Subject: Palm-sized camera quadcopter for next year's range

Hello,

We sell gadgets and gifts under our own brand and have them made under contract. We want a palm-sized toy camera quadcopter for beginners aged 14 and up. It will be flown in living rooms and on still, dry days in the garden. We expect to sell 200,000 a year.

It must answer to the 2.4 GHz hand controller that we already supply, and send live 640 x 480 video to a phone over WiFi. Both should work at 30 m. With the sticks released it should hold its height by itself.

Ready to fly, it must fit in 160 x 160 x 40 mm, because the gift box is fixed, and weigh no more than 55 g. We promise 6 minutes of hovering on a charge. Buyers will own spare batteries, so changing one must need no tool. The same goes for a damaged propeller.

Beginners crash. The blades must not touch a flat wall when the craft drifts into it, and it should survive a 1 m fall onto a wooden floor. If a propeller catches in a curtain, nothing may overheat.

The shelf price is under 40 dollars, which leaves us 9 dollars ex works for the aircraft without its controller. That figure matters more to us than speed or stunts.

Our contract maker is an injection moulder with its own electronics assembly. At this price a mould may have two side-moving cores at most. The final assembly line works by hand and does no soldering, so anything soldered has to arrive there finished.

Please send us a proposal that we can take to the maker.

Regards,
Product manager, flying toys

**Design reasoning**

**What 55 g and six minutes demand**

At the 55 g limit each of four rotors carries 13.8 g. I aim for 44 g. The pieces as drawn add up to about 48.9 g, so I size the drives on that: 12.2 g, or 0.120 N, a rotor.

The other load cases are a fall, a wall and a jam. A 1 m fall brings 0.0489 x 9.81 x 1 = 0.48 J. Full thrust puts at most 0.24 N x 47 mm = 11 N mm of bending on an arm, so crashes matter more to the frame than flight does.

**Rotors that suit a cheap motor**

The propellers are 60 mm across on axes 66 mm apart, which leaves about 6 mm between tips. The ideal hover power is T^1.5 / sqrt(2 x density x disc area) = 0.120^1.5 / sqrt(2 x 1.2 x 0.00283) = 0.5 W a rotor. A real small blade needs about twice that.

The guards measure 148 mm across, so the 160 mm limit would allow propellers of 60 + (160 - 148)/2 = 66 mm with the same gaps. They need less power but turn more slowly, so for the same lift their torque grows with diameter: 0.7 x 66/60 = 0.77 mN m. That uses up nearly all of the motor's rating.

The motor is a brushed coreless one, 7 x 20 mm, 12,000 rpm/V and 0.8 ohm. It gives 60/(2 pi x 12,000) = 0.8 mN m per ampere. Hover takes 0.7 mN m at 14,900 rpm and about 1 A, against 0.8 rated and 2.0 peak. On a half-spent cell I estimate 18.8 g of lift, 1.54 times the rotor's share of the weight. The shaft runs in the motor's own two sintered bushes.

Brushless motors would last longer, but each needs a three-phase controller. Gears would need a pinion, wheel and second shaft in every arm. Nine dollars leaves little for either, so the propeller sits directly on the shaft.

**A flat stack with the cell in the middle**

The cell is the heaviest single item that I can place freely. It is a 360 mAh lithium-polymer pouch, 32 x 20 x 9 mm, lying in the belly with its centre 0.1 mm from the middle of the rotors. Above it come a deck, the WiFi video board on foam tape, and the flight board at the seam between the shells.

Loading the cell through the tail would avoid a belly door, but the tail is 15 mm wide and the cell 20. Widening it would add shell where the craft needs none. A belly hatch leaves the tail slim. It turns on a 1.5 mm steel pin and is held by a spring latch that a thumb reaches through a gap in the bay's rear wall.

The cell drops 15 mm on the lead of the craft's socket and is unplugged in the hand. It is charged outside the craft, so the board carries no charger.

**Two shells that shut the motors in**

Pressing the motors up into the arms from below would leave only a press fit to hold them when a crash drives a propeller down. Instead each motor drops from above into a cup in the lower shell's leg, and the upper shell closes over it. The can is 20 mm long and the room 20.15 mm. A soft foot under it takes up the play, and thrust goes straight into the pod's roof. Four crush ribs only centre the can and stop it turning.

Eight 1.4 x 4 mm screws driven from below hold the shells, two to an arm. Both shells are white ABS. The walls are 1.1 mm above, where the thrust arrives, and 1 mm below.

**Keeping blades off the wall**

Full rings with the same room round the propellers would take up the whole limit, with the rotors moved apart: 4 x (30 + 7.6 + 2.4) = 160 mm. Each would have about 244 mm of rod in place of a 66 mm arc. That is 178 mm x 4.5 mm² x 0.0009 g/mm³ = 0.72 g more a guard, or 2.9 g in all.

Quarter arcs are enough for a flat wall. They lie level with the blade tips, since a shelf edge or a twig would pass over lower ones. Lower arcs could bend in under the blades and these can't, so they stand further out by the rod's own 2.4 mm. Their inner faces keep at least 7.6 mm from the blades. Each guard is polypropylene, which bends before it breaks, and snaps onto a leg. The leg is egg-shaped, so the guard cannot turn on it.

**Heat and caught propellers**

Two windows in each leg bare the can to the propeller's wash. With nothing in the windows I estimate about 67 °C at the can in hover in 25 °C air. Full throttle is for bursts. The controller reckons each motor's heat from its current and eases the throttle in time; tests have to set the limit.

A finger on a leg after landing must not touch the hot can. Across an open window a flat fingertip would come within 3.3 mm of the motor's axis, and the can's radius is 3.5 mm. A bar in each window keeps it 4.4 mm away, and stands upright so that the mould needs no side core for it. The bars cover about 30% of the bared can. If the cooling fell as much, the can would reach 25 + (67 - 25)/0.7 = 85 °C, which comes near to softening ABS, so it has to be tested with the bars in. If the test bears the sum out, the bars must be thinner or the shells of a heat-resistant ABS.

For a caught propeller, each motor has a 20 milliohm shunt. The controller chops the current at 2.5 A, which is the arm plug's rating. It stops all four motors if one draws over 0.7 A per volt for 0.2 s.

**Boards and wires without a soldering iron**

The flight board is 0.8 mm FR4. It carries the controller, inertial sensor, barometer, radio and motor switches. Open-cell foam shields the barometer from draught and light, and two 1 mm holes in the canopy let outside pressure in. The video board and the 640 x 480 camera are bought finished, which is cheaper than developing them.

Each arm's motor and lamp come as one harness with a four-pole plug. Its 0.6 mm wires lie along the sides of the arm, and ribs keep them off the screw bosses. The cell's AWG 22 lead is soldered at the board stage and pinched in a comb on the deck. The radio's wire aerial runs under the canopy and the video board's along the deck.

**What the moulds ask for**

At 200,000 a year every plastic piece is injection moulded. The shells part in one plane along the widest line of the arms. The leg windows and the guard's slots form where core and cavity meet, on faces with 3 degrees of draft, so they need no side cores. The lower shell and the hatch use two side pins each, for the hinge. The other moulds need none.

Propellers and guards are polypropylene, the feet TPE and the nose bezel black ABS. The foam and tape are die cut.

**Assembly from above, service from below**

The lower shell stands on its legs. Feet, motors, lamps, video board, nose with camera, and flight board go in from above, and the plugs are pushed home in plain sight. No wire hangs on the upper shell, so it goes on as a lid. Then come the eight screws, guards, cell, hatch and propellers. The owner changes cells, guards and propellers. A motor needs the propellers off and the eight screws out.

**Check against the brief**

- Size 160 x 160 x 40 mm: met, about 148 x 148 x 34 mm over guards and hubs.
- Mass 55 g: met on estimate at 48.9 g, but over my 44 g aim. Apart from the sockets and the switch, the flight board's components aren't drawn, and 55 - 48.9 = 6.1 g is left for them.
- Six minutes of hover: to be tested. 0.36 Ah / 3.2 A = 6.75 minutes to a flat cell, which is a thin reserve. If an aged cell falls short, the cell and its bay must grow or the craft must lose weight.
- Blades off a flat wall: to be tested. The guards stand 7.6 mm outside the blades at the closest, but they bend on impact. How far has to be worked out, and the rod made thicker if the gap closes. A finger or a twig can still get in from above or between the guards, so the box and the manual must warn buyers to keep hands and faces away from turning blades. A safety assessment has to show whether a warning is enough; if it isn't, the propellers need cages.
- 1 m fall: to be tested.
- Caught propeller: to be tested. Four blocked at once draw 10 A through a 9 A cell plug until the cut-out acts, so the controller must also be made to keep the cell's total current within 9 A.
- Battery change without a tool: to be tested. Nothing is screwed, and I estimate that the latch frees at about 5 N.
- Propeller change without a tool: to be tested. I estimate a 33 N pull, and moulding tolerance can halve the grip or add half again. If fingers can't manage the resulting 50 N, the bore's 1.6 mm of grip must be shortened.
- Live 640 x 480 video: to be tested. The camera module gives that picture, but the WiFi board has to pass it on.
- Controller link, 30 m range and height hold: to be tested. For the link I first need your controller's radio protocol.
- Two side cores at most, no soldering on the final line: met.
- 9 dollars ex works: not costed. The maker has to price the parts, moulds and labour before release. Brushed direct drive, the bought video board, plain moulds and charging outside the craft serve it.
- Ages 14 and up: the hatch opens without a tool, so a version for younger children would need a screwed one.

I won't release the craft for sale until tests have set the limit on full throttle and shown that it works.

design.py (build123d, millimetres) builds the pieces and their assembly, and ends with product, the parts list, where each made piece names the folder of its shop programs. Its other words: bodies: what moves as one, the first standing still; joins: how the copies of a body hold; joints: a tree, each at 0 in the pose drawn; after: joints that move first; holds_by: the pair that keeps a setting, or hand, or load; lifted: off the floor for this move; stops: copies that meet at the end of a range; cables: drawn only; order: each copy with the way it comes from, and how far; show: about six seconds of the product at work; comes_out: pulls right out; limbs: a latch, tab or flap that bends as part of its piece; yearly: how many are made in a year; spec: the ratings, loads, sizes and flows of such a product; drives: what moves each axis; tools: tool points with their payload; balances: it walks, flies, swims or balances; tolerances: datums, sizes and fits that matter, by piece. Part 1 of 2:

FILE: design.py
"""Palm-sized camera quadcopter. z is up, the nose points to -y, the craft's left side is +x."""
import functools
import math

from build123d import *


# ---- Layout
SPACING = 66
REACH = SPACING / math.sqrt(2)  # centre to rotor axis
SEAM = 20  # where the shells part
WALL, TOP_WALL, RIB = 1, 1.1, 0.9  # the upper shell takes the motors' thrust
DRAFT = 0.7
ON = (Align.CENTER, Align.CENTER, Align.MIN)

# ---- Fuselage: y, half width, depth under the seam, height over it
FUSELAGE = [(-30, 8.9, 6.5, 4.4), (-24, 10.6, 6.7, 5.6), (-18, 11.2, 6.2, 6.3), (-12, 11.4, 5.9, 6.7), (-6, 11.4, 5.7, 6.9), (0, 11.4, 5.7, 7),
            (6, 11.4, 5.7, 6.9), (12, 11.4, 5.7, 6.7), (18, 11.2, 5.7, 6.2), (24, 10.3, 5.9, 5.4), (31, 7.6, 4.9, 3.7)]
NOSE, TAIL = FUSELAGE[0][0], FUSELAGE[-1][0]
FULL_ABOVE, FULL_BELOW = 2.8, 3.6  # how square the sections are; 2 is an ellipse
NOSE_R, TAIL_R = 0.5, 2.8
VENT_D, VENTS = 1, [(11.6, 1.5), (11.6, 5.5)]

# ---- Arms and pods; in a pod's own frame +x points outboard
ARM_ROOT, ARM_TIP = 4.8, 3  # half widths at the centre and at the rotor axis
ARM_UP, ARM_DOWN, ARM_R = 3.7, 3.2, 2.8
WAIST_R, NECK_R, BLEND_R = 18.5, 6, 3
POD_R = 6.8
POD_ROOF = SEAM + ARM_UP - TOP_WALL
ARM_BOTTOM = SEAM - ARM_DOWN
ARM_FLOOR = ARM_BOTTOM + WALL
BUMP_IN, BUMP_R, BUMP_TOP = 4.5, 2.6, 25.8
SHAFT_HOLE, BUMP_CORE_IN, BUMP_CORE_D = 2.4, 3.9, 1.8
LIP_R, LIP_H, LIP_ARC = POD_R - TOP_WALL - 0.15, 1, 130
TAIL_LIP = (7.9, 9.1, 23)  # from x, to x, at y

# ---- Motor, 7 x 20 coreless
MOTOR_D, MOTOR_L, SHAFT_D, SHAFT_L = 7, 20, 1, 6.5
MOTOR_BOTTOM = POD_ROOF - MOTOR_L
MOTOR_PRESS, SOCKET_PLAY, MOTOR_PLAY = 0.2, 0.1, 0.2  # on the diameter: at the socket's crush ribs, between them, in the leg
CRUSH_R, CRUSH_RIBS = 0.3, 4
SOCKET_BOTTOM = SEAM - 0.4
MOTOR_LEDGE = MOTOR_BOTTOM - 0.15  # the can is shut in between this and the pod's roof

# ---- Leg: an egg-shaped cup for the motor; a partition parts its wires from the screw's well in the lobe
LOBE_IN, LOBE_LESS = 5, 1  # the lobe's centre, and how much smaller its radius is
LEG_BORE, BORE_DRAFT = (MOTOR_D + MOTOR_PLAY) / 2, 0.55
LEG_R, LEG_BOTTOM, LEG_EDGE, COLLAR_R = 4.85, 0.9, 1.3, 6
LOBE_END = [(-7.2, 8.5), (-4, LEG_BOTTOM)]  # the lobe ends in a slant: x, height
WELL_X, WIRE_CORNER = -4.8, (-3.2, 2.5)
WINDOW_R, WINDOW_ARC, WINDOW_TOP = 3.1, (26, 120), 11.4  # two windows bare the can to the propeller's wash
BAR_AT = 64  # degrees; a bar in each window keeps fingertips off the can, and stands clear of the guard's barbs as they pass
SHUT_OFF = 3  # draft where the two halves of a mould meet in a window
FOOT_D, FOOT_FLANGE_D, FOOT_SEAT, FOOT_SQUEEZE, FOOT_PLAY = 3, 4.2, LEG_BOTTOM + RIB, 0.1, 0.15

# ---- Guard
RING_BOTTOM, RING_TOP, RING_WALL = 12.8, 15.6, 1.1
GRIP_RIB_H = 0.15  # how far the leg's ribs stand out toward the ring
CATCH, CATCH_Z, CATCH_ARC, CATCH_SLOT_ARC = 0.4, RING_BOTTOM + 0.5, 20, 28  # two barbs in the ring: depth, crest, width and their slots' in degrees
RING_Z = RING_BOTTOM + 1.25  # where the spokes leave the ring
ROD_D, ARC_IN, ARC_R, ARC_Z, ARC_HALF = 2.4, 3.4, 42.3, 31.8, 45  # the arc is level with the blades' tips
SPOKE = [(6, RING_Z), (25, 17.9), (40.4, 29.6)]  # distance from the arc's centre, height
CORNER = 3.5  # degrees of the arc that its corner takes

# ---- Propeller, 60 x 30; its origin is the hub's lower end
PROP_Z, PROP_TOP, BLADE_Z = 24.6, 34, 31.8
HUB_D, SLEEVE_D, HUB_FROM, DIMPLE_D, DIMPLE_H, PIP_D = 3.9, 3, 29.2, 2.3, 0.3, 0.9
PROP_PRESS, PROP_GRIP, PROP_PLAY, PROP_BORE_H = 0.06, 1.6, 0.03, POD_ROOF + SHAFT_L - PROP_Z  # only the bore's end grips, so it pulls off by hand
EDGE_LAND = 0.65  # blunt edges, so that the blades fill
CAMBER = 0.04
# radius and width at the leading edge, radius and width at the trailing edge, blade angle, thickness
BLADE = [(1, 1.3, 1, 1.3, 30, 1.5), (4, 1.9, 4, 1.3, 32, 1.3), (7, 3.1, 7, 1.8, 29, 1.1), (10.5, 4, 10.5, 2.7, 24, 1),
         (15, 4.3, 15, 3.8, 18, 0.95), (20, 4, 20, 4.3, 13.5, 0.9), (24.5, 3.5, 25, 4.1, 11, 0.85), (28.9, 2.6, 29.9, 3.1, 9.5, 0.85)]
# name, angle of its arm, hand (1 is anticlockwise from above), angle of its blades
ROTORS = [("rear left", 45, 1, 88), ("rear right", 135, -1, 96), ("front right", 225, 1, 85), ("front left", 315, -1, 88)]

# ---- Nose bezel and camera
BEZEL_OVAL, BEZEL_PLAY, BEZEL_FRONT, BEZEL_BACK, BEZEL_R = (7.8, 5.2, 3.2), 0.1, -31.8, -25.2, 1.1
LENS_Z, LENS_FRONT, LENS_HOLE, DISH = 19, -30.2, 3.6, (9.6, 5.4, 0.6)
EAR_X, EAR_T, EAR_H = 8.9, 1, 2.4
BARREL_D, HOLDER, HOLDER_L = 5.5, 8, 4

# ---- Cell, bay and hatch
CELL = (20, 32, 9)  # size 902030 with its protection board
BAY_FRONT, BAY_KNEE, BAY_REAR, BAY_X, BAY_REAR_X = -17.4, 20.2, 26.9, 11.4, 7.6
BAY_RIM, DECK = 4.5, 15.2
LEAD_HOLE = [(-2.4, 9), (7.2, 9), (7.2, 21), (4.1, 25.5), (-2.4, 25.5)]  # in the deck, under the loop of the cell's lead
LEDGE_Y, LATCH_HOLE_X, LATCH_FUNNEL = BAY_REAR + 0.15, 4.3, 34  # the funnel, in degrees, takes the latch in on its arc about the hinge
HINGE_Y, HINGE_Z, KNUCKLE_R, HINGE_EAR_T = BAY_FRONT - 1.9, 5.2, 1.7, 1.6
PIN_D, PIN_L, PIN_PRESS, PIN_PLAY = 1.5, 12, 0.015, 0.2
HATCH_OPEN = 202  # it then lies against the chin
HATCH_RIB_H, HATCH_RIBS = 2, [(7.2, -15, 24), (2.9, -19, 12)]  # at x, from y, to y
LATCH_W, LATCH_T, LATCH_Z, LATCH_PLAY, BARB, BARB_W, LATCH_BEND = 6, 1.6, 16.4, 0.25, 0.7, 4.4, 5.5
LATCH_TIP, TIP_LAND = LATCH_Z + 2.3, 0.45
CHIN_SLOT, CHIN_PITCH, CHIN_Y = (1.2, 3), 2.6, -19.8  # cooling air for the video board; it leaves by the latch's gap
CELL_Y = BAY_FRONT + WALL + 0.3 + CELL[1] / 2
CELL_END, CELL_STOP_X = CELL_Y + CELL[1] / 2, 7.9

# ---- Screws 1.4 x 4 and their bosses
SCREW_D, SCREW_L, PILOT_D, CLEAR_D, BOSS_D, HEAD_ROOM = 1.4, 4, 1.1, 1.7, 3.1, 3.2
POD_SCREW_IN, POD_SEAT, ROOT_SCREW_R, ROOT_SEAT = 6.25, ARM_FLOOR + 0.2, 22.5, 18
POST, POST_PIN = (9.4, 16.3), 1.4
BOARD_SCREWS, BOARD_PINS = ([(way * hand * POST[0], way * POST[1]) for way in (-1, 1)] for hand in (1, -1))
# Ribs across each arm hold the wires to its sides, out of the bosses' way: radius, width, top
SPREADERS = [(ROOT_SCREW_R - 2.3, 3.1, SEAM + 1), (ROOT_SCREW_R + 2.3, 3.1, SEAM + 1), (REACH - POD_SCREW_IN - 2.6, 2.2, SEAM + 0.5)]

# ---- Electrics
BOARD_Z, BOARD_T = SEAM, 0.8
BOARD_EDGE = [(8.5, -19.5), (11.8, -17.6), (11.8, 17.6), (9.4, 19.3), (8.6, 22.2)]  # its +x half
BOARD_X, BOARD_NOTCH, BOARD_REST = BOARD_EDGE[1][0], (-9.2, 3), (10.6, 5.4)  # the video lead's notch: x, half length; ribs under the edges: from x, at y
ARM_SOCKET, VIDEO_SOCKET, SWITCH_AT, BAROMETER_AT = (7.4, 10.3), (-5.9, 0), (9.9, 0), (0, 6.6)
AERIAL_AT = (3.7, 20.6)
LEAD_PADS, LEAD_PITCH, LOOP_Y, TRAP_SLOT, TRAP_H = (-5.6, 20.4), 2.4, 15.8, 1.5, 2.4  # the cell's lead is soldered in the board and pinched in a comb
FLAT_PITCH, FLAT_DEPTH, FLAT_H = 1.2, 4.5, 1.6  # Molex Pico-EZmate
BT_PITCH, BT_PIN, BT, BT_BASE, BT_NOSE = 2, 1, (6, 4, 7.6), 1, 4.8  # BT2.0 cell connector
PLUG_GRIP = 0.02
SWITCH, KNOB, SWITCH_TRAVEL = (2.6, 6.7, 1.4), (2.5, 1.3, 1), 1.5  # MSK-12C02
KNOB_SLOT = (KNOB[1] + SWITCH_TRAVEL + 2, SWITCH[2] + 0.2)  # length, depth; with room for a fingernail
FOAM, PAD_R = (5, 5, 5), 1
VIDEO, VIDEO_Y, TAPE = (17, 22, 0.8), -3, (13, 18, 0.5)
LAMP_D, LAMP_PRESS, LAMP_R, LAMP_SEAT, LAMP_PITCH, LAMP_FLANGE = 3, 0.1, 30, ROOT_SEAT + WALL, 2.54, 1
VIDEO_Z = DECK + TAPE[2]
RIBBON_W, RIBBON_T, RIBBON_Z = 6, 0.2, VIDEO_Z + VIDEO[2] + 0.5
THIN_WIRE, CELL_WIRE = 0.6, 1.6  # over the insulation: AWG 30, and AWG 22 in silicone


def level(z):
    return Plane.XY.offset(z)


def across(y):
    """The plane across the fuselage at y; its own x and y are the product's x and z, and it faces forward."""
    return Plane.XZ.offset(-y)


def round_arms(radius):
    """One place on each arm, with +x outboard."""
    return PolarLocations(radius, 4, 45)


def oval(y, half, low, high):
    """A section of the fuselage, widest at the seam."""
    points, count = [], 12
    for k in range(count + 1):
        side, rise = math.sin(math.pi * k / count), -math.cos(math.pi * k / count)
        n, tall = (FULL_ABOVE, high) if rise > 0 else (FULL_BELOW, low)
        r = (abs(side) ** n + abs(rise) ** n) ** (-1 / n)
        points.append((half * r * side, SEAM + tall * r * rise))
    step = half * math.pi / count
    return Face(Wire([Edge.make_spline([Vector(way * x, y, z) for x, z in points], [Vector(way * step, 0, 0), Vector(-way * step, 0, 0)], parameters=list(range(count + 1)), scale=False)
                      for way in (1, -1)]))


def egg(r, z, lobe=LOBE_IN):
    """The leg's outline at height z: radius r round the motor, and the lobe."""
    lean = math.asin(LOBE_LESS / lobe)
    corners = [(x - s * math.sin(lean), way * s * math.cos(lean)) for x, s, way in ((0, r, 1), (-lobe, r - LOBE_LESS, 1), (-lobe, r - LOBE_LESS, -1), (0, r, -1))]
    with BuildSketch(level(z)) as outline:
        with BuildLine():
            Line(*corners[:2])
            ThreePointArc(corners[1], (LOBE_LESS - lobe - r, 0), corners[2])
            Line(*corners[2:])
            ThreePointArc(corners[3], (r, 0), corners[0])
        make_face()
    return outline.sketch


def both_sides(half):
    """The corners of a plan that is symmetric about y, from those of its +x half."""
    return [*half, *((-x, y) for x, y in reversed(half))]


def board_outline():
    x, half = BOARD_NOTCH
    return [*both_sides(BOARD_EDGE)[:-2], (-BOARD_X, half), (x - 0.6, half), (x, half - 0.6), (x, 0.6 - half), (x - 0.6, -half), (-BOARD_X, -half), *both_sides(BOARD_EDGE)[-2:]]


def sector(inner, outer, start, end, bottom, top, taper):
    """A tapered piece of a ring round the motor's axis, from one angle to another; its faces are flats, for the mould's halves to shut off on."""
    flats = 4
    ways = [Vector(1, 0).rotate(Axis.Z, start + (end - start) * k / flats) for k in range(flats + 1)]
    with BuildPart() as piece:
        with BuildSketch(level(bottom)):
            Polygon(*(way * outer for way in ways), *(way * inner for way in reversed(ways)), align=None)
        extrude(amount=top - bottom)
        draft(piece.faces().filter_by(Axis.Z, reverse=True), level(bottom), taper)
    return piece.part


def bay_plan(inset, z):
    with BuildSketch(level(z)) as plan:
        Polygon(*both_sides([(BAY_X, BAY_FRONT), (BAY_X, BAY_KNEE), (BAY_REAR_X, BAY_REAR)]), align=None)
        fillet(plan.vertices(), 1.5)
        if inset:
            offset(amount=-inset)
    return plan.sketch


@functools.cache
def skin(inset=0):
    """Fuselage, arms and pods as one blended body; with an inset, the room inside it."""
    with BuildPart() as fuselage:
        loft([oval(y, half - inset, low - inset, high - inset) for y, half, low, high in FUSELAGE])
        if inset:
            split(bisect_by=across(NOSE + inset), keep=Keep.BOTTOM)
            split(bisect_by=across(TAIL - inset), keep=Keep.TOP)
        else:
            fillet(fuselage.faces().sort_by(Axis.Y)[0].edges(), NOSE_R)
        fillet(fuselage.faces().sort_by(Axis.Y)[-1].edges(), TAIL_R - inset)
    with BuildPart() as cross:
        with BuildSketch(level(ARM_BOTTOM + inset)) as plan:
            with round_arms(0):
                Polygon((0, inset - ARM_ROOT), (REACH, inset - ARM_TIP), (REACH, ARM_TIP - inset), (0, ARM_ROOT - inset), align=None)
            with round_arms(REACH):
                Circle(POD_R - inset)
            fillet([v for v in plan.vertices() if REACH - POD_R < math.hypot(v.X, v.Y) < REACH - ARM_TIP], NECK_R + inset)
            fillet([v for v in plan.vertices() if abs(v.Y) < 0.01], WAIST_R + inset)
        extrude(amount=ARM_DOWN + ARM_UP - 2 * inset)
        rims = cross.edges().group_by(Axis.Z)
        fillet(rims[0] + rims[-1], ARM_R - inset)
    with BuildPart() as body:
        add(fuselage.part)
        add(cross.part)
        fillet(new_edges(fuselage.part, cross.part, combined=body.part), BLEND_R + inset / 2)
    return body.part


def ribbed_socket(d, press, depth):
    """The bore for a motor's can or a lamp, from z = 0 up, with V-shaped crush ribs and a lead-in."""
    with BuildPart() as bore:
        with BuildSketch():
            Circle((d + SOCKET_PLAY) / 2)
            with PolarLocations((d - press) / 2 + CRUSH_R, CRUSH_RIBS, 180 / CRUSH_RIBS):
                RegularPolygon(CRUSH_R, 3, rotation=180, mode=Mode.SUBTRACT)
        extrude(amount=depth)
        Cone((d + SOCKET_PLAY) / 2 + 0.2, (d - press) / 2 - 0.05, 0.9, align=ON)
    return bore.part


def bezel_ribs(way):
    """The ribs before and behind the bezel's ears, in the upper (1) or lower (-1) shell."""
    with BuildPart() as ribs:
        with BuildSketch(level(SEAM)):
            for x, y in ((BEZEL_OVAL[0] + 0.25, BEZEL_BACK - EAR_T - 0.15 - WALL / 2), (HOLDER / 2 + 0.25, BEZEL_BACK + 0.15 + WALL / 2)):
                with Locations((x + 4, y), (-x - 4, y)):
                    Rectangle(8, WALL)
        extrude(amount=8 * way, taper=-DRAFT)
    return ribs.part


def nose_opening(length=3):
    with BuildPart() as opening:
        extrude(oval(NOSE + WALL + 0.3, *(size + BEZEL_PLAY for size in BEZEL_OVAL)), length, dir=(0, -1, 0))
    return opening.part


def knob_slot(length=3):
    """The slot for the switch's knob, under the seam of the left web."""
    long, deep = KNOB_SLOT
    with BuildPart() as slot:
        with BuildSketch(Plane.YZ.offset(BOARD_X - 0.3)):
            Polygon(*both_sides([(long / 2 - 0.1, SEAM - deep), (long / 2, SEAM)]), align=None)
        extrude(amount=length)
    return slot.part


def deck_holes():
    """The ways through the deck for the cell's lead and for the latch, whose rear face is a funnel."""
    depth = 3
    with BuildPart() as holes:
        for z, wider, back in ((LATCH_Z, 0, 0), (LATCH_Z - depth, 0.5, depth * math.tan(math.radians(LATCH_FUNNEL)))):
            with BuildSketch(level(z)):
                Polygon(*both_sides([(LATCH_HOLE_X + wider, LEDGE_Y - 3 - wider), (LATCH_HOLE_X + wider, LEDGE_Y + back)]), align=None)
        loft()
        with BuildSketch(level(DECK)):
            Polygon(*LEAD_HOLE, align=None)
        extrude(amount=-1.5 * WALL, taper=-10)
    return holes.part


def make_upper_shell():
    with BuildPart() as shell:
        add(skin())
        with BuildPart() as bumps:
            with BuildSketch(level(POD_ROOF - 0.4)):
                with round_arms(REACH - BUMP_IN):
                    Circle(BUMP_R)
            extrude(amount=BUMP_TOP - POD_ROOF + 0.4, taper=3)
            fillet(bumps.edges().group_by(Axis.Z)[-1], 1.2)
        fillet(new_edges(skin(), bumps.part, combined=shell.part), 0.6)
        with BuildPart(mode=Mode.SUBTRACT):
            add(skin(TOP_WALL))
            add(bezel_ribs(1), mode=Mode.SUBTRACT)
        split(bisect_by=level(SEAM))
        add(nose_opening(), mode=Mode.SUBTRACT)
        # Motor sockets and screw bosses
        with BuildSketch(level(SOCKET_BOTTOM)):
            with round_arms(REACH):
                Circle(MOTOR_D / 2 + WALL)
                SlotCenterPoint((-POD_SCREW_IN / 2, 0), (0, 0), BUMP_CORE_D + 2 * RIB + 0.1)
        extrude(amount=POD_ROOF + 0.2 - SOCKET_BOTTOM, taper=-DRAFT)
        for radius, bottom, depth in ((REACH - POD_SCREW_IN, POD_SEAT, 4.7), (ROOT_SCREW_R, ROOT_SEAT + WALL, 3.8)):
            with BuildSketch(level(bottom)):
                with round_arms(radius):
                    Circle(BOSS_D / 2)
            extrude(amount=POD_ROOF + 0.3 - bottom, taper=-DRAFT)
            with BuildSketch(level(bottom)):
                with round_arms(radius):
                    Circle(PILOT_D / 2)
            extrude(amount=depth, taper=DRAFT, mode=Mode.SUBTRACT)
        with Locations((0, 0, SOCKET_BOTTOM)), round_arms(REACH):
            add(ribbed_socket(MOTOR_D, MOTOR_PRESS, POD_ROOF - SOCKET_BOTTOM), mode=Mode.SUBTRACT)
        with BuildSketch(level(SOCKET_BOTTOM)):  # cores the bumps
            with round_arms(REACH - BUMP_CORE_IN):
                Circle(BUMP_CORE_D / 2)
        extrude(amount=BUMP_TOP - TOP_WALL - SOCKET_BOTTOM, taper=DRAFT, mode=Mode.SUBTRACT)
        # Posts that keep the lamps down in their seats
        with BuildSketch(level(LAMP_SEAT + LAMP_FLANGE + 0.15)):
            with round_arms(LAMP_R):
                Rectangle(2, RIB)
        extrude(amount=POD_ROOF - LAMP_SEAT - LAMP_FLANGE, taper=-DRAFT)
        # Holes for the shafts, and the barometer's vents
        with BuildSketch(level(SEAM + 1)):
            with round_arms(REACH):
                Circle(SHAFT_HOLE / 2)
            with Locations(*VENTS):
                Circle(VENT_D / 2)
        extrude(amount=6, mode=Mode.SUBTRACT)
    return shell.part


def make_guard():
    """Its origin is on the floor under the motor's axis."""
    def at(radius, angle, z):
        return Vector(radius * math.cos(math.radians(angle)) - ARC_IN, radius * math.sin(math.radians(angle)), z)

    with BuildPart() as guard:
        with BuildLine() as rod:
            spokes = [ThreePointArc(*(at(r, way * ARC_HALF, z) for r, z in SPOKE)) for way in (-1, 1)]
            arc = ThreePointArc(*(at(ARC_R, way * (ARC_HALF - CORNER), ARC_Z) for way in (-1, 0, 1)))
            Spline(spokes[0] @ 1, arc @ 0, tangents=[spokes[0] % 1, arc % 0], tangent_scalars=[1.2, 1.2])
            Spline(arc @ 1, spokes[1] @ 1, tangents=[arc % 1, -(spokes[1] % 1)], tangent_scalars=[1.2, 1.2])
        with BuildSketch(Plane(spokes[0] @ 0, z_dir=spokes[0] % 0)):
            Circle(ROD_D / 2)
        sweep(path=rod.wire())
        extrude(egg(LEG_R + RING_WALL, RING_BOTTOM), RING_TOP - RING_BOTTOM)
        for end in (RING_TOP, RING_BOTTOM):
            extrude(egg(LEG_R, CATCH_Z), end - CATCH_Z, taper=-DRAFT, mode=Mode.SUBTRACT)
        chamfer(guard.faces().filter_by(Plane.XY).sort_by(Axis.Z)[-1].inner_wires()[0].edges(), 0.3)
        # Two barbs snap into the leg's slots: a long ramp on, a steep one off
        for side in (90, -90):
            with BuildSketch(Plane.XZ.rotated((0, 0, side - CATCH_ARC / 2))):
                Polygon((LEG_R + 0.1, RING_BOTTOM + 0.02), (LEG_R + 0.1, RING_TOP - 0.4), (LEG_R - CATCH - 0.02, CATCH_Z + 0.2), (LEG_R - CATCH - 0.03, CATCH_Z), align=None)
            revolve(axis=Axis.Z, revolution_arc=CATCH_ARC)
    return guard.part


def blade_edges(row, hand):
    """The leading and the trailing point of one row of the blade along +x."""
    lead_r, lead, trail_r, trail, angle, _ = row
    rise = math.tan(math.radians(angle))
    return Vector(lead_r, hand * lead, BLADE_Z - PROP_Z + lead * rise), Vector(trail_r, -hand * trail, BLADE_Z - PROP_Z - trail * rise)


def blade_section(row):
    lead, trail = blade_edges(row, 1)
    land, half = Vector(0, 0, EDGE_LAND / 2), Vector(0, 0, row[-1] / 2)
    crown = lead + (trail - lead) * 0.4 + Vector(0, 0, CAMBER * (lead - trail).length)
    return Face(Wire([Edge.make_line(lead - land, lead + land), Edge.make_spline([lead + land, crown + half, trail + land], parameters=[0, 0.4, 1]),
                      Edge.make_line(trail + land, trail - land), Edge.make_spline([trail - land, crown - half, lead - land], parameters=[0, 0.6, 1])]))


def make_propeller_ccw():
    height, tight, loose = PROP_TOP - PROP_Z, (SHAFT_D - PROP_PRESS) / 2, (SHAFT_D + PROP_PLAY) / 2
    with BuildPart() as blade:
        loft([blade_section(row) for row in BLADE])
    with BuildPart() as propeller:
        with BuildSketch(Plane.XZ) as hub:
            Polygon((0, PROP_BORE_H), (tight, PROP_BORE_H), (tight, PROP_BORE_H - PROP_GRIP), (loose, PROP_BORE_H - PROP_GRIP - 0.2), (loose, 0.3), (SHAFT_D / 2 + 0.2, 0),
                    (SLEEVE_D / 2 - 0.1, 0), (SLEEVE_D / 2, HUB_FROM - PROP_Z), (HUB_D / 2 - 0.1, HUB_FROM - PROP_Z + 0.6), (HUB_D / 2, BLADE_Z - PROP_Z),
                    (HUB_D / 2 - 0.1, height), (DIMPLE_D / 2, height), (DIMPLE_D / 2 - 0.2, height - DIMPLE_H), (PIP_D / 2 + 0.1, height - DIMPLE_H), (PIP_D / 2, height), (0, height), align=None)
            fillet(hub.vertices().group_by(Axis.Y)[-1].sort_by(Axis.X)[-1], 0.6)
        revolve(axis=Axis.Z)
        with PolarLocations(0, 2):
            add(blade.part)
    return propeller.part


def make_propeller_cw():
    with BuildPart() as propeller:
        mirror(make_propeller_ccw(), about=Plane.XZ)
    return propeller.part


def leg():
    """One leg of the lower shell, before it is hollowed."""
    with BuildPart() as tube:
        extrude(egg(LEG_R, RING_TOP), SEAM - 1.5 - RING_TOP, taper=-2)
        with BuildSketch(level(RING_TOP)):  # the guard's shoulder
            Circle(COLLAR_R)
        extrude(amount=SEAM - 1.5 - RING_TOP, taper=-8)
        extrude(egg(LEG_R, RING_TOP), LEG_BOTTOM - RING_TOP, taper=DRAFT)
        fillet(tube.edges().group_by(Axis.Z)[0], LEG_EDGE)
        with BuildSketch(Plane.XZ):
            Polygon(*LOBE_END, (LOBE_END[1][0], 0), (-2 * LOBE_IN, 0), (-2 * LOBE_IN, LOBE_END[0][1]), align=None)
        extrude(amount=LEG_R, both=True, mode=Mode.SUBTRACT)
        # Ribs that grip the guard's ring, whose chamfer rides up on them
        lean = (RING_TOP - RING_BOTTOM) * math.tan(math.radians(DRAFT))
        for x, r, middle in ((0, LEG_R, 0), (-LOBE_IN, LEG_R - LOBE_LESS, 180)):
            with Locations((x, 0, RING_BOTTOM)), PolarLocations(r - lean + GRIP_RIB_H - CRUSH_R, 3, middle - 65, 130, endpoint=True):
                Cone(CRUSH_R, CRUSH_R + lean, RING_TOP - RING_BOTTOM, rotation=(0, 0, 180), align=ON)
    return tube.part


def motor_cup():
    """The room for the motor: a funnel, two corners for its wires, the ledge under the can and the foot's seat."""
    top = ARM_FLOOR + 0.5
    with BuildPart() as cup:
        with BuildSketch(level(MOTOR_LEDGE)):
            add(level(MOTOR_LEDGE).to_local_coords(egg(LEG_BORE, MOTOR_LEDGE)))
            split(bisect_by=Plane.YZ.offset(-MOTOR_D / 2 - 0.05))
        extrude(amount=top - MOTOR_LEDGE, taper=-BORE_DRAFT)
        with BuildPart():
            with BuildSketch(Plane.XZ):
                Polygon((0, RING_TOP - 0.4), (LEG_BORE, RING_TOP - 0.4), (LEG_BORE + 0.9, ARM_BOTTOM + 0.2), (LEG_BORE + 0.95, top), (0, top), align=None)
            revolve(axis=Axis.Z)
            split(bisect_by=Plane.YZ.offset(-MOTOR_D / 2))
        with BuildSketch(Plane.XZ):  # a slope for the wires to bend over
            Polygon((0, ARM_BOTTOM), (-LEG_BORE, ARM_BOTTOM), (-LEG_BORE - 0.9, top), (0, top), align=None)
        extrude(amount=WIRE_CORNER[1] + 0.4, both=True)
        with BuildSketch(Plane.XZ):
            hole, recess = (FOOT_D + FOOT_PLAY) / 2, (FOOT_FLANGE_D + FOOT_PLAY) / 2
            Polygon((0, LEG_BOTTOM), (hole - 0.03, LEG_BOTTOM), (hole, FOOT_SEAT), (recess, FOOT_SEAT), (recess + 0.05, MOTOR_LEDGE), (0, MOTOR_LEDGE), align=None)
        revolve(axis=Axis.Z)
    return cup.part


def leg_windows():
    """Both cooling windows, open below, each parted by an upright bar."""
    with BuildPart() as windows:
        for arc in (WINDOW_ARC, [-angle for angle in reversed(WINDOW_ARC)]):
            add(sector(WINDOW_R, COLLAR_R, *arc, LEG_BOTTOM, WINDOW_TOP, SHUT_OFF))
        with BuildSketch(level(LEG_BOTTOM)):  # leaves the bars standing
            with PolarLocations(COLLAR_R - 1.4, 2, -BAR_AT, 2 * BAR_AT, endpoint=True):
                Rectangle(4, RIB)
        extrude(amount=WINDOW_TOP - LEG_BOTTOM + 1, taper=-SHUT_OFF, mode=Mode.SUBTRACT)
    return windows.part


def catch_slots():
    """The guard's barbs hook over the sills of these two slots, which run up inside the collar."""
    with BuildPart() as slots:
        for side in (90, -90):
            add(sector(LEG_BORE - 0.3, LEG_R + 0.05, side - CATCH_SLOT_ARC / 2, side + CATCH_SLOT_ARC / 2, RING_BOTTOM, SEAM - 1, -SHUT_OFF))
    return slots.part


def screw_well():
    """The pod screw's own way up the lobe, clear of the motor's wires."""
    with BuildPart() as well:
        with BuildSketch(level(ARM_BOTTOM)):
            add(level(ARM_BOTTOM).to_local_coords(egg(LEG_BORE, ARM_BOTTOM, LOBE_IN + 0.15)))
            split(bisect_by=Plane.YZ.offset(WELL_X), keep=Keep.BOTTOM)
        extrude(amount=-ARM_BOTTOM, taper=-BORE_DRAFT)
        with Locations((-POD_SCREW_IN, 0, ARM_BOTTOM)):
            Cylinder(CLEAR_D / 2, POD_SEAT - ARM_BOTTOM, align=ON)
    return well.part


def pod_lip():
    """Stands up inside the upper pod and centres it."""
    inner = LIP_R - RIB
    with BuildPart() as lip:
        with BuildSketch(Plane.XZ.rotated((0, 0, -LIP_ARC / 2))):
            Polygon((inner - 0.05, ARM_FLOOR - 0.2), (POD_R - WALL / 2, SEAM - 1), (POD_R - WALL / 2, SEAM), (LIP_R, SEAM),
                    (LIP_R - 0.02, SEAM + LIP_H - 0.3), (LIP_R - 0.3, SEAM + LIP_H), (inner, SEAM + LIP_H), align=None)
        revolve(axis=Axis.Z, revolution_arc=LIP_ARC)
    return lip.part


def lower_room():
    """The hollow of the lower shell, round its deck, seats and ribs."""
    with BuildPart() as room:
        add(skin(WALL))
        extrude(bay_plan(RIB, DECK), SEAM + 1 - DECK, taper=-0.55)
        extrude(bay_plan(0.2, DECK), -2, mode=Mode.SUBTRACT)
        add(bezel_ribs(-1), mode=Mode.SUBTRACT)
        for radius, top, long in ((ROOT_SCREW_R, ROOT_SEAT + WALL, HEAD_ROOM + 2 * WALL), (LAMP_R, LAMP_SEAT, LAMP_D + 2 * WALL)):
            with BuildSketch(level(top)):
                with round_arms(radius):
                    Rectangle(long, 9)
            extrude(amount=-3, taper=-DRAFT, mode=Mode.SUBTRACT)
        with BuildSketch(level(POD_SEAT)):  # pads under the pods' bosses
            with round_arms(REACH - POD_SCREW_IN):
                Circle(BOSS_D / 2)
        extrude(amount=-0.5, taper=-10, mode=Mode.SUBTRACT)
        with BuildSketch(level(BOARD_Z)):  # posts and ribs under the flight board
            with Locations(*BOARD_SCREWS, *BOARD_PINS):
                Circle(BOSS_D / 2)
            with GridLocations(2 * BOARD_REST[0] + 5, 2 * BOARD_REST[1], 2, 2):
                Rectangle(5, RIB)
        extrude(amount=DECK - 0.5 - BOARD_Z, taper=-DRAFT, mode=Mode.SUBTRACT)
        with BuildSketch(level(DECK + TRAP_H)):  # the comb that traps the cell's lead
            with Locations((LEAD_PADS[0], LOOP_Y + 0.8)), GridLocations(LEAD_PITCH, 0, 3, 1):
                Rectangle(LEAD_PITCH - TRAP_SLOT, 1.6)
        extrude(amount=-TRAP_H - 0.2, taper=-DRAFT, mode=Mode.SUBTRACT)
        with BuildSketch(level(VIDEO_Z + VIDEO[2])):  # ribs beside the video board
            with Locations((0, VIDEO_Y)), GridLocations(VIDEO[0] + 3.5, VIDEO[1] * 0.5, 2, 2):
                Rectangle(3, RIB)
        extrude(amount=-2, taper=-DRAFT, mode=Mode.SUBTRACT)
        with BuildSketch(level(LATCH_Z)):  # the latch's ledge
            with Locations((0, LEDGE_Y - 0.2)):
                Rectangle(LATCH_W + 1, 2, align=(Align.CENTER, Align.MIN))
        extrude(amount=-3, taper=-DRAFT, mode=Mode.SUBTRACT)
        with BuildSketch(level(SEAM)):  # ribs under the tail's lips
            with Locations((0, TAIL_LIP[2])), GridLocations(2 * TAIL_LIP[0] + 4, 0, 2, 1):
                Rectangle(4, RIB)
        extrude(amount=-6, taper=-DRAFT, mode=Mode.SUBTRACT)
    return room.part


def bay_pocket():
    """The cell's bay, and the gap in its rear wall where a thumb reaches the latch."""
    with BuildPart() as pocket:
        extrude(bay_plan(WALL, BAY_RIM), DECK - WALL - BAY_RIM, taper=0.55)
        with BuildSketch(level(BAY_RIM)):
            with Locations((0, BAY_REAR - 0.5)):
                Rectangle(LATCH_W + 0.9, 2)
        extrude(amount=DECK - WALL - BAY_RIM, taper=DRAFT)
        with BuildSketch(level(BAY_RIM + 2)):  # stops behind the cell
            with Locations((0, CELL_END + 0.35 + RIB / 2)), GridLocations(2 * CELL_STOP_X + 4, 0, 2, 1):
                Rectangle(4, RIB)
        extrude(amount=DECK - BAY_RIM, taper=-0.55, mode=Mode.SUBTRACT)
        add(deck_holes())
    return pocket.part


def hinge_bore(d):
    with BuildPart() as bore:
        with BuildSketch(Plane.YZ):
            with Locations((HINGE_Y, HINGE_Z)):
                Circle(d / 2)
        extrude(amount=PIN_L / 2 + 1, both=True)
    return bore.part


def make_lower_shell():
    with BuildPart() as shell:
        add(skin())
        split(bisect_by=level(SEAM), keep=Keep.BOTTOM)
        with round_arms(REACH):
            add(leg())
        # Cell bay and the hinge's ears
        extrude(bay_plan(0, BAY_RIM), SEAM - 1 - BAY_RIM, taper=-0.55)
        with BuildSketch(level(HINGE_Z)):
            with Locations((0, HINGE_Y - KNUCKLE_R)), GridLocations(PIN_L - HINGE_EAR_T, 0, 2, 1):
                Rectangle(HINGE_EAR_T, 2 * KNUCKLE_R + 0.5, align=(Align.CENTER, Align.MIN))
        extrude(amount=DECK - WALL - HINGE_Z, taper=-0.55)
        with Locations((0, HINGE_Y, HINGE_Z)), GridLocations(PIN_L - HINGE_EAR_T, 0, 2, 1):
            Cylinder(KNUCKLE_R, HINGE_EAR_T, rotation=(0, 90, 0))
        add(hinge_bore(PIN_D - PIN_PRESS), mode=Mode.SUBTRACT)
        add(lower_room(), mode=Mode.SUBTRACT)
        add(bay_pocket(), mode=Mode.SUBTRACT)
        add(nose_opening(), mode=Mode.SUBTRACT)
        add(knob_slot(), mode=Mode.SUBTRACT)
        with round_arms(REACH):
            add(pod_lip())
            for room in (motor_cup(), leg_windows(), catch_slots(), screw_well()):
                add(room, mode=Mode.SUBTRACT)
        # The wires' ribs in the arms, and the flight board's pins and pilot holes
        for radius, wide, top in SPREADERS:
            with BuildSketch(level(top)), round_arms(radius):
                Rectangle(WALL, wide)
            extrude(amount=ARM_FLOOR - top, taper=-DRAFT)
        with Locations(*[(x, y, BOARD_Z) for x, y in BOARD_PINS]):
            Cone(POST_PIN / 2 + 0.02, POST_PIN / 2, BOARD_T, align=ON)
            with Locations((0, 0, BOARD_T)):
                Cone(POST_PIN / 2, POST_PIN / 2 - 0.25, 0.5, align=ON)
        with BuildSketch(level(BOARD_Z)), Locations(*BOARD_SCREWS):
            Circle(PILOT_D / 2)
        extrude(amount=-SCREW_L, taper=DRAFT, mode=Mode.SUBTRACT)
        with BuildSketch(level(SEAM)):
            with Locations((0, TAIL_LIP[2])), GridLocations(TAIL_LIP[0] + TAIL_LIP[1], 0, 2, 1):
                Rectangle(TAIL_LIP[1] - TAIL_LIP[0], RIB)
        extrude(amount=LIP_H, taper=4)
        # Cooling slots in the chin, sunk screw holes at the arms' roots and seats for the lamps
        with BuildSketch(level(DECK + 0.5)):
            with Locations((0, CHIN_Y)), GridLocations(CHIN_PITCH, 0, 3, 1):
                SlotOverall(*CHIN_SLOT[::-1], rotation=90)
        extrude(amount=-3, taper=-2, mode=Mode.SUBTRACT)
        with Locations(Pos(Z=ARM_BOTTOM - 2) * Rot(180, 0, 0)), round_arms(ROOT_SCREW_R):
            CounterBoreHole(CLEAR_D / 2, HEAD_ROOM / 2, ROOT_SEAT - ARM_BOTTOM + 2, depth=5)
        with Locations(Pos(Z=LAMP_SEAT) * Rot(180, 0, 0)), round_arms(LAMP_R):
            add(ribbed_socket(LAMP_D, LAMP_PRESS, 3), mode=Mode.SUBTRACT)
    return shell.part


def make_hatch():
    """The cell's door with its knuckle and spring latch."""
    under = BAY_RIM - WALL
    catch, back = LATCH_Z + LATCH_PLAY, LEDGE_Y - 0.05
    crest, front = catch + 0.3, back - RIB
    with BuildPart() as hatch:
        extrude(bay_plan(0, BAY_RIM), -WALL, taper=3)
        chamfer(hatch.edges().group_by(Axis.Z)[0], 0.3)
        with BuildSketch(level(BAY_RIM)):  # notches that pass the hinge's ears
            with Locations((0, BAY_FRONT)), GridLocations(PIN_L - HINGE_EAR_T + 0.1, 0, 2, 1):
                Rectangle(HINGE_EAR_T + 0.5, 2 * WALL)
        extrude(amount=-WALL, taper=-3, mode=Mode.SUBTRACT)
        with BuildSketch(level(under)):  # ribs, so that a hard landing doesn't bow the latch off its ledge
            for x, start, end in HATCH_RIBS:
                with Locations((x, (start + end) / 2), (-x, (start + end) / 2)):
                    SlotOverall(end - start, WALL + 0.05, rotation=90)
        extrude(amount=-HATCH_RIB_H, taper=1)
        with BuildSketch(Plane.YZ):
            with BuildLine():
                rim = HINGE_Y + KNUCKLE_R
                Polyline((HINGE_Y, under), (BAY_FRONT + 1.5, under), (BAY_FRONT + 1.5, BAY_RIM), (rim, BAY_RIM), (rim, HINGE_Z))
                ThreePointArc((rim, HINGE_Z), (HINGE_Y - KNUCKLE_R, HINGE_Z), (HINGE_Y, under))
            make_face()
        extrude(amount=PIN_L / 2 - HINGE_EAR_T - 0.2, both=True)
        add(hinge_bore(PIN_D + PIN_PLAY), mode=Mode.SUBTRACT)
        for z, rear, wide, thick in ((BAY_RIM, BAY_REAR, LATCH_W, LATCH_T), (crest, back, LATCH_W - 0.25, RIB)):
            with BuildSketch(level(z)), Locations((0, rear - thick / 2)):
                Rectangle(wide, thick)
        loft()
        with BuildSketch(Plane.YZ):  # the barb's ramp runs right up to the tip
            Polygon((front, crest), (front + 0.2, catch), (LEDGE_Y + BARB, catch), (LEDGE_Y + BARB, crest), (front + 0.05 + TIP_LAND, LATCH_TIP), (front + 0.05, LATCH_TIP), align=None)
        extrude(amount=BARB_W / 2, both=True)
    return hatch.part


def make_foot():
    """A soft button that stands out of the leg's floor; the motor sits on its flange and shuts it in."""
    top = MOTOR_BOTTOM + FOOT_SQUEEZE
    with BuildPart() as foot:
        with BuildSketch(Plane.XZ) as half:
            Polygon((0, 0), (FOOT_D / 2 - 0.05, 0), (FOOT_D / 2, FOOT_SEAT), (FOOT_FLANGE_D / 2 - 0.03, FOOT_SEAT), (FOOT_FLANGE_D / 2, top), (0, top), align=None)
            fillet(half.vertices().group_by(Axis.Y)[0].sort_by(Axis.X)[-1], 0.7)
        revolve(axis=Axis.Z)
    return foot.part


def make_bezel():
    with BuildPart() as bezel:
        loft([oval(BEZEL_FRONT, *(size - 0.1 for size in BEZEL_OVAL)), oval(BEZEL_BACK, *BEZEL_OVAL)])
        fillet(bezel.faces().sort_by(Axis.Y)[0].edges(), BEZEL_R)
        with BuildSketch(across(BEZEL_FRONT)):
            with Locations((0, LENS_Z)):
                SlotOverall(*DISH[:2])
        extrude(amount=-DISH[2], taper=35, mode=Mode.SUBTRACT)
        # Ears, the lens barrel's seat and the pockets beside it
        with BuildSketch(across(BEZEL_BACK)):
            with Locations((0, SEAM - 0.2)):
                Rectangle(2 * EAR_X, EAR_H)
        extrude(amount=EAR_T)
        with BuildSketch(across(BEZEL_BACK)) as pockets:
            add(across(BEZEL_BACK).to_local_coords(oval(BEZEL_BACK, *(size - 1.05 for size in BEZEL_OVAL))))
            Rectangle(BARREL_D + 2 * WALL, 3 * SEAM, mode=Mode.SUBTRACT)
        for pocket in pockets.sketch.faces():
            loft([pocket, Pos(Y=LENS_FRONT - BEZEL_BACK) * scale(pocket, 0.9, about=pocket.center(), mode=Mode.PRIVATE)], mode=Mode.SUBTRACT)
        with Locations(Pos(0, BEZEL_BACK, LENS_Z) * Rot(-90, 0, 0)):
            CounterBoreHole(LENS_HOLE / 2, BARREL_D / 2 + 0.1, BEZEL_BACK - LENS_FRONT + 0.1, depth=8)
            CounterSinkHole(BARREL_D / 2, BARREL_D / 2 + 0.35, depth=0.5, counter_sink_angle=90)
    return bezel.part


def make_flight_board():
    """The bare board, underside at z = 0."""
    with BuildPart() as board:
        with BuildSketch():
            Polygon(*board_outline(), align=None)
            with Locations(*BOARD_SCREWS, *BOARD_PINS):
                Circle(CLEAR_D / 2, mode=Mode.SUBTRACT)
        extrude(amount=BOARD_T)
    return board.part


def pad(sizes):
    with BuildPart() as piece:
        with BuildSketch():
            RectangleRounded(*sizes[:2], PAD_R)
        extrude(amount=sizes[2])
    return piece.part


def make_barometer_foam():
    """Open-cell foam that keeps light and draught off the barometer. Its sticky face is on the canopy, and its dry face comes down on the port."""
    return pad(FOAM)


def make_video_tape():
    """Double-sided foam tape."""
    return pad(TAPE)




def make_motor_stator():
    """Can, sleeve with two bushes, magnet and brush cap; its origin is the middle of the front face."""
    r, bush = MOTOR_D / 2, SHAFT_D / 2 + 0.02
    with BuildPart() as stator:
        with BuildSketch(Plane.XZ):
            Polygon((bush, 0), (r - 0.3, 0), (r, -0.3), (r, 0.3 - MOTOR_L), (r - 0.3, -MOTOR_L), (0, -MOTOR_L), (0, -18.3), (1.4, -18.3), (1.4, -17.4), (r - 0.35, -17.4),
                    (r - 0.35, -0.5), (1, -0.5), (1, -1.5), (2.5, -1.5), (2.5, -15.5), (bush, -15.5), (bush, -14), (0.7, -14), (0.7, -1.5), (bush, -1.5), align=None)
        revolve(axis=Axis.Z)
    return stator.part


def make_motor_rotor():
    """Shaft, commutator and hollow winding."""
    r = SHAFT_D / 2
    with BuildPart() as rotor:
        with BuildSketch(Plane.XZ):
            Polygon((0, SHAFT_L), (r - 0.1, SHAFT_L), (r, SHAFT_L - 0.1), (r, -15.55), (1.2, -15.55), (1.2, -16), (2.65, -16), (2.65, -2), (3, -2), (3, -16.9),
                    (0.8, -16.9), (0.8, -18.25), (0, -18.25), align=None)
        revolve(axis=Axis.Z)
    return rotor.part


def make_cell():
    with BuildPart() as cell:
        Box(*CELL, align=ON)
        fillet(cell.edges().filter_by(Axis.Y), 1.5)
    return cell.part


def make_camera():
    """Lens barrel, holder and ribbon."""
    with BuildPart() as camera:
        with BuildSketch(across(BEZEL_BACK)):
            with Locations((0, LENS_Z)):
                Circle(BARREL_D / 2)
        extrude(amount=BEZEL_BACK - LENS_FRONT)
        with Locations((0, LENS_FRONT + 1.6, LENS_Z)):
            Sphere(2.1)
        with Locations((0, BEZEL_BACK + HOLDER_L / 2, LENS_Z)):
            Box(HOLDER, HOLDER_L, HOLDER)
        with Locations((0, BEZEL_BACK + HOLDER_L, RIBBON_Z)):
            Box(RIBBON_W, VIDEO_Y - VIDEO[1] / 2 + 2.5 - BEZEL_BACK - HOLDER_L, RIBBON_T, align=(Align.CENTER, Align.MIN, Align.MIN))
    return camera.part


def make_video_board():
    """Board, screening can and the ribbon's socket."""
    with BuildPart() as module:
        Box(*VIDEO, align=ON)
        with Locations((0, 0, VIDEO[2])):
            Box(12, 12, 1.5, align=ON)
        with Locations((0, 1.9 - VIDEO[1] / 2, VIDEO[2])):
            Box(RIBBON_W + 2, 3, 1, align=ON)
        with Locations((0, 1.2 - VIDEO[1] / 2, RIBBON_Z - VIDEO_Z)):
            Box(RIBBON_W + 0.4, 3, 1, align=ON, mode=Mode.SUBTRACT)
    return module.part


def flat_plug(poles, less=0):
    """Molex Pico-EZmate plug, 1.2 pitch, as it lies in its socket; the wires leave toward +x."""
    with BuildPart() as plug:
        with BuildSketch(level(0.3)) as plan:
            Rectangle(FLAT_DEPTH - 1, poles * FLAT_PITCH + 0.6 - less)
            chamfer(plan.vertices().group_by(Axis.X)[0].sort_by(Axis.Y)[0], 0.8)  # the key
        extrude(amount=FLAT_H - 0.3)
    return plug.part


def flat_socket(poles):
    with BuildPart() as socket:
        Box(FLAT_DEPTH, poles * FLAT_PITCH + 1.8, FLAT_H - 0.1, align=ON)
        add(flat_plug(poles, 2 * PLUG_GRIP), mode=Mode.SUBTRACT)
        with Locations((FLAT_DEPTH / 2, 0, 0.65)):
            Box(1.2, poles * FLAT_PITCH - 0.2, FLAT_H, align=ON, mode=Mode.SUBTRACT)
    return socket.part


def make_arm_plug():
    return flat_plug(4)


def make_arm_socket():
    return flat_socket(4)


def make_video_plug():
    return flat_plug(3)


def make_video_socket():
    return flat_socket(3)


def cell_plug(less=0):
    """BT2.0 plug, as it stands on the end of the cell; two cut corners key it."""
    with BuildPart() as plug:
        with BuildSketch(level(BT_BASE)) as plan:
            Rectangle(BT[0] - 1 - less, BT[1] - 1)
            chamfer(plan.vertices().group_by(Axis.Y)[0], 0.7)
        extrude(amount=BT_NOSE)
        with Locations((0, 0, BT_BASE + 0.4)), GridLocations(BT_PITCH, 0, 2, 1):
            Cylinder(BT_PIN / 2, BT_NOSE, align=ON, mode=Mode.SUBTRACT)
        Box(BT[0] - 0.1, BT[1], BT_BASE, align=ON)
    return plug.part


def make_cell_plug():
    return cell_plug()


def make_cell_socket():
    """BT2.0 socket with its two pins; the lead leaves its back at a right angle."""
    with BuildPart() as socket:
        with Locations((0, 0, BT_BASE)):
            Box(*BT, align=ON)
        add(cell_plug(2 * PLUG_GRIP), mode=Mode.SUBTRACT)
    return socket.part


def make_switch():
    with BuildPart() as switch:
        Box(*SWITCH, align=ON)
        with Locations((0, 0, 0.17)):
            Box(1.26, 3 + SWITCH_TRAVEL, KNOB[2] + 0.06, align=ON, mode=Mode.SUBTRACT)
            Box(SWITCH[0], KNOB[1] + SWITCH_TRAVEL + 0.2, KNOB[2] + 0.06, align=(Align.MIN, Align.CENTER, Align.MIN), mode=Mode.SUBTRACT)
    return switch.part


def make_switch_knob():
    with BuildPart() as knob:
        with Locations((0, 0, 0.2)):
            Box(1.2, 3, KNOB[2], align=ON)
            Box(SWITCH[0] / 2 + KNOB[0], *KNOB[1:], align=(Align.MIN, Align.CENTER, Align.MIN))
    return knob.part


def make_lamp():
    """3 mm LED with cropped legs; it shines toward -z and its flange lies on z = 0."""
    with BuildPart() as lamp:
        Cylinder(LAMP_D / 2, 4.2, align=(Align.CENTER, Align.CENTER, Align.MAX))
        fillet(lamp.edges().sort_by(Axis.Z)[0], LAMP_D / 2 - 0.15)
        Cylinder(1.9, LAMP_FLANGE, align=ON)
        with GridLocations(0, LAMP_PITCH, 1, 2):
            Box(0.5, 0.5, 1.8, align=ON)
    return lamp.part


def make_screw():
    with BuildPart() as screw:
        with BuildSketch(Plane.XZ):
            Polygon((0, -SCREW_L), (0.15, -SCREW_L), (SCREW_D / 2, 1.12 - SCREW_L), (SCREW_D / 2, 0), (1.35, 0), (1.35, 0.67), (0.95, 1.16), (0, 1.16), align=None)
        revolve(axis=Axis.Z)
        with Locations((0, 0, 0.5)), PolarLocations(0, 2, angular_range=180):
            Box(1.4, 0.3, 1, align=ON, mode=Mode.SUBTRACT)
    return screw.part


def make_hinge_pin():
    """The straight knurl at its last end bites into the shell's ear."""
    with BuildPart() as pin:
        Cylinder(PIN_D / 2, PIN_L, align=ON)
        chamfer(pin.edges().filter_by(GeomType.CIRCLE), 0.15)
        with BuildSketch(level(PIN_L - 0.2)):
            with PolarLocations(PIN_D / 2 - 0.06, 12):
                RegularPolygon(0.12, 4)
        extrude(amount=0.4 - HINGE_EAR_T)
    return pin.part


# ---- Places


def on_arm(angle, radius, side=0, z=0):
    return Rot(Z=angle) * Pos(radius, side, z)


def under_board(x, y):
    return Pos(x, y, BOARD_Z) * Rot(180, 0, 0)


def on_board(x, y, turn=0):
    return Pos(x, y, BOARD_Z + BOARD_T) * Rot(Z=turn)


def arm_socket_place(angle):
    right, rear = math.cos(math.radians(angle)), math.sin(math.radians(angle))
    return on_board(math.copysign(ARM_SOCKET[0], right), math.copysign(ARM_SOCKET[1], rear), 0 if right > 0 else 180)

ARMS = [angle for _, angle, _, _ in ROTORS]
CCW, CW = ([rotor for rotor in ROTORS if rotor[2] == hand] for hand in (1, -1))
HEAD_DOWN = Rot(180, 0, 0)
VIDEO_PLACE = on_board(*VIDEO_SOCKET, 180)
PLUG_PLACE = Pos(0, CELL_END, BAY_RIM + CELL[2] / 2) * Rot(-90, 0, 0)

if __name__ == "__main__":
    guard, foot, stator, rotor, lamp, screw = make_guard(), make_foot(), make_motor_stator(), make_motor_rotor(), make_lamp(), make_screw()
    propeller_ccw, propeller_cw, arm_socket, arm_plug = make_propeller_ccw(), make_propeller_cw(), make_arm_socket(), make_arm_plug()
    assembly = Compound(children=[
        Location() * make_upper_shell(),  # Upper shell-1
        Location() * make_lower_shell(),  # Lower shell-1
        Location() * make_bezel(),  # Nose bezel-1
        Location() * make_hatch(),  # Battery hatch-1
        Location((-PIN_L / 2, HINGE_Y, HINGE_Z), (0, 90, 0)) * make_hinge_pin(),  # Hinge pin-1
        *[on_arm(arm, REACH) * guard for arm in ARMS],  # Guard
        *[on_arm(arm, REACH) * foot for arm in ARMS],  # Foot
        *[on_arm(arm, REACH, z=POD_ROOF) * stator for _, arm, _, _ in CCW],  # Motor CCW
        *[on_arm(arm, REACH, z=POD_ROOF) * stator for _, arm, _, _ in CW],  # Motor CW
        *[on_arm(arm, REACH, z=POD_ROOF) * rotor for _, arm, _, _ in CCW],  # Motor rotor CCW
        *[on_arm(arm, REACH, z=POD_ROOF) * rotor for _, arm, _, _ in CW],  # Motor rotor CW
        *[on_arm(arm, REACH, z=PROP_Z) * Rot(Z=blades - arm) * propeller_ccw for _, arm, _, blades in CCW],  # Propeller CCW
        *[on_arm(arm, REACH, z=PROP_Z) * Rot(Z=blades - arm) * propeller_cw for _, arm, _, blades in CW],  # Propeller CW
        *[on_arm(arm, LAMP_R, z=LAMP_SEAT) * lamp for arm in ARMS[:2]],  # Red LED
        *[on_arm(arm, LAMP_R, z=LAMP_SEAT) * lamp for arm in ARMS[2:]],  # Blue LED
        Location((0, 0, BOARD_Z)) * make_flight_board(),  # Flight board-1
        on_board(*BAROMETER_AT) * make_barometer_foam(),  # Barometer foam-1
        *[arm_socket_place(arm) * arm_socket for arm in ARMS],  # Arm socket
        *[arm_socket_place(arm) * arm_plug for arm in ARMS],  # Arm plug
        VIDEO_PLACE * make_video_socket(),  # Video socket-1
        VIDEO_PLACE * make_video_plug(),  # Video plug-1
        PLUG_PLACE * make_cell_socket(),  # Battery socket-1
        PLUG_PLACE * make_cell_plug(),  # Battery plug-1
        under_board(*SWITCH_AT) * make_switch(),  # Power switch-1
        under_board(SWITCH_AT[0], SWITCH_AT[1] - SWITCH_TRAVEL / 2) * make_switch_knob(),  # Switch knob-1
        Location() * make_camera(),  # Camera module-1
        Location((0, VIDEO_Y, DECK)) * make_video_tape(),  # Video board tape-1
        Location((0, VIDEO_Y, VIDEO_Z)) * make_video_board(),  # WiFi video board-1
        Location((0, CELL_Y, BAY_RIM)) * make_cell(),  # Battery-1
        *[on_board(x, y) * screw for x, y in BOARD_SCREWS],  # Screw
        *[on_arm(arm, ROOT_SCREW_R, z=ROOT_SEAT) * HEAD_DOWN * screw for arm in ARMS],  # Screw
        *[on_arm(arm, REACH - POD_SCREW_IN, z=ARM_BOTTOM) * HEAD_DOWN * screw for arm in ARMS],  # Screw
    ])


# ---- Wiring


def wire(colour, points, first, last, d=THIN_WIRE, ends_on="frame"):
    """A wire from the frame through these points, leaving along first and arriving along last; at each point it follows the arc through its neighbours."""
    points = [Vector(p) for p in points]
    ways = [Vector(first), *((b - a).normalized() * (c - b).length + (c - b).normalized() * (b - a).length for a, b, c in zip(points, points[1:], points[2:])), Vector(last)]
    bodies = ["frame"] * (len(points) - 1) + [ends_on]
    return {"d": d, "finish": f"{colour} plastic", "through": [[body, [round(v, 2) for v in p], [round(v, 3) for v in way.normalized()]] for body, p, way in zip(bodies, points, ways)]}


def pole(place, number, poles):
    """The place where a wire leaves a flat plug, toward its +x."""
    return place * Pos(FLAT_DEPTH / 2 - 0.5, (number - (poles + 1) / 2) * FLAT_PITCH, 1.05)


def arm_wires(arm, hand):
    """Motor pair on poles 1 and 4, lamp pair on 2 and 3. One wire of each lies along either side of the arm, under the seam; the motor's go down the corners of its cup."""
    def lead(colour, number, side, rows, last):
        start, bend = pole(place, number, 4), 2.3 if side == turn else 5
        turned = start * Pos(bend * math.sqrt(0.5), turn * bend * (1 - math.sqrt(0.5)), 0)
        return wire(colour, [start.position, turned.position, *(on_arm(arm, radius, side * out, z).position for radius, out, z in rows)], start.x_axis.direction, last)

    place, turn = arm_socket_place(arm), 1 if arm % 180 < 90 else -1
    corner, wide, low = REACH + WIRE_CORNER[0], WIRE_CORNER[1], LAMP_SEAT + 0.32
    to_motor = [(SPREADERS[0][0], 2.6, SEAM + 0.75), (ROOT_SCREW_R + 1, 2.5, low + 0.05), (ROOT_SCREW_R + 4, 2.4, low), (LAMP_R, 2.25, low), (LAMP_R + 3, 2.1, low),
                (SPREADERS[2][0], 1.6, low - 0.3), (corner - 3.3, 1.95, low - 0.3), (corner - 2.3, 2.25, low - 0.3), (corner - 0.7, wide, low - 1), (corner, wide, low - 2.7),
                (corner, wide, low - 3.5), (corner, wide, RING_BOTTOM), (corner, wide, MOTOR_BOTTOM + 4), (corner, wide, MOTOR_BOTTOM + 2.6), (corner + 0.45, wide - 0.35, MOTOR_BOTTOM + 1.2)]
    to_lamp = [(SPREADERS[0][0], 1.95, SEAM + 0.85), (ROOT_SCREW_R + 0.3, 1.92, low + 0.3), (ROOT_SCREW_R + 2.8, 1.88, low + 0.3), (LAMP_R - 1.9, 1.35, LAMP_SEAT + 1.35),
               (LAMP_R - 0.25, LAMP_PITCH / 2, LAMP_SEAT + 1.45)]
    colours = ("white", "black") if hand > 0 else ("red", "blue")
    return [*(lead(colour, number, side, to_motor, on_arm(arm, 1, -0.8 * side, -1.8).position) for colour, number, side in zip(colours, (1, 4), (-1, 1))),
            *(lead(colour, number, side, to_lamp, on_arm(arm, 1).position) for colour, number, side in zip(("red", "black"), (2, 3), (-1, 1)))]


def cell_lead(colour, side):
    """From the board through the comb, in a loop over the deck's hole and down to the socket; the loop lets the cell come 15 mm down, clear of its bay."""
    def loop(radius, angle):
        return middle + radius * math.cos(math.radians(angle)), LOOP_Y + radius * math.sin(math.radians(angle)), z

    bend, z = 3 * CELL_WIRE, DECK + CELL_WIRE / 2
    start, far = LEAD_PADS[0] - side * LEAD_PITCH / 2, LEAD_PADS[0] + LEAD_PITCH / 2 + 2 * bend + (CELL_WIRE if side > 0 else 0)
    middle, radius = (start + far) / 2, (far - start) / 2
    end = (PLUG_PLACE * Pos(side * BT_PITCH / 2, -BT[1] / 2, BT_BASE + BT[2] - CELL_WIRE / 2)).position
    turn = Vector(loop(radius, 45 - 5 * side))
    dive = Vector(turn.X + 0.73 * (end.X - turn.X), turn.Y + 0.73 * (end.Y - turn.Y), z - 0.3 * (z - end.Z))
    points = [(start, LEAD_PADS[1], BOARD_Z), (start, LEAD_PADS[1] - 1.55, z + 1.15), *(loop(radius, angle) for angle in range(180, 361, 45)), turn, dive, end]
    return wire(colour, points, (0, -0.17, -1), DOWN, CELL_WIRE, "cell")


def video_wire(number, colour):
    """Down through the notch in the flight board, and forward to the video board's edge."""
    start = pole(VIDEO_PLACE, number, 3).position
    bend, x, y, z = 2, BOARD_NOTCH[0] - 0.95, start.Y, VIDEO_TOP + 0.7 * number - 0.35
    points = [start, (x + bend, y, start.Z), (x + 0.3 * bend, y, start.Z - 0.3 * bend), (x, y, start.Z - bend), (x, y - 0.3 * bend, z + 0.3 * bend), (x, y - bend, z),
              (x + 0.4, -6, z), (1 - VIDEO[0] / 2, -9.4 - FLAT_PITCH * number, VIDEO_TOP + 0.2)]
    return wire(colour, points, (-1, 0, 0), (0.6, -1, -0.4))


VIDEO_TOP, VIDEO_REAR = VIDEO_Z + VIDEO[2], VIDEO_Y + VIDEO[1] / 2
MOTOR = "coreless brushed DC motor 7 x 20, 3.7 V 2.1 A, 12,000 rpm/V, 0.8 ohm, 1 mm shaft, with sintered bushes, varistor and leads out of the side of its cap"
BATTERY = "lithium-polymer pouch battery 3.7 V 360 mAh 1.33 Wh 35C, with protection board, thermistor and a 9 A BT2.0 plug fixed in its end"
SLIDE_SWITCH = "slide switch SPDT MSK-12C02, 12 V 0.05 A, 2.5 mm side knob"
FRAME_SCREWS = [f"Screw-{n}" for n in range(3, 11)]
DOWN, UP = [0, 0, -1], [0, 0, 1]
HAND = {1: "CCW", -1: "CW"}
# For each rotor: its name, hand, arm, and the end of its copies' names
DRIVES = [(f"{name} rotor", hand, arm, f"{HAND[hand]}-{k // 2 + 1}") for k, (name, arm, hand, _) in enumerate(ROTORS)]
LAMPS = ["Red LED-1", "Red LED-2", "Blue LED-1", "Blue LED-2"]


def four(piece):
    return [f"{piece}-{n}" for n in range(1, 5)]


def spin(turns):
    return {name: hand * 360 * turns for name, hand, _, _ in DRIVES}


product = {
    "name": "Palm-sized toy camera quadcopter drone",
    "yearly": 200000,
    "pieces": {
        "Upper shell": {"folder": "upper_shell", "material": "ABS", "finish": "#f6f2e8 plastic"},
        "Lower shell": {"folder": "lower_shell", "material": "ABS", "finish": "#f6f2e8 plastic"},
        "Battery hatch": {"folder": "hatch", "material": "ABS", "finish": "#f6f2e8 plastic"},
        "Nose bezel": {"folder": "bezel", "material": "ABS", "finish": "#181818 plastic"},
        "Guard": {"folder": "guard", "material": "PP", "finish": "#161616 plastic"},
        "Propeller CCW": {"folder": "propeller_ccw", "material": "PP", "finish": "#20201e plastic"},
        "Propeller CW": {"folder": "propeller_cw", "material": "PP", "finish": "#20201e plastic"},
        "Foot": {"folder": "foot", "material": "TPE", "finish": "#b4b0aa plastic"},
        "Flight board": {"folder": "flight_board", "material": "FR4", "finish": "green plastic"},
        "Barometer foam": {"folder": "barometer_foam", "material": "foam", "finish": "dark grey foam"},
        "Video board tape": {"folder": "video_tape", "material": "foam", "finish": "white foam"},
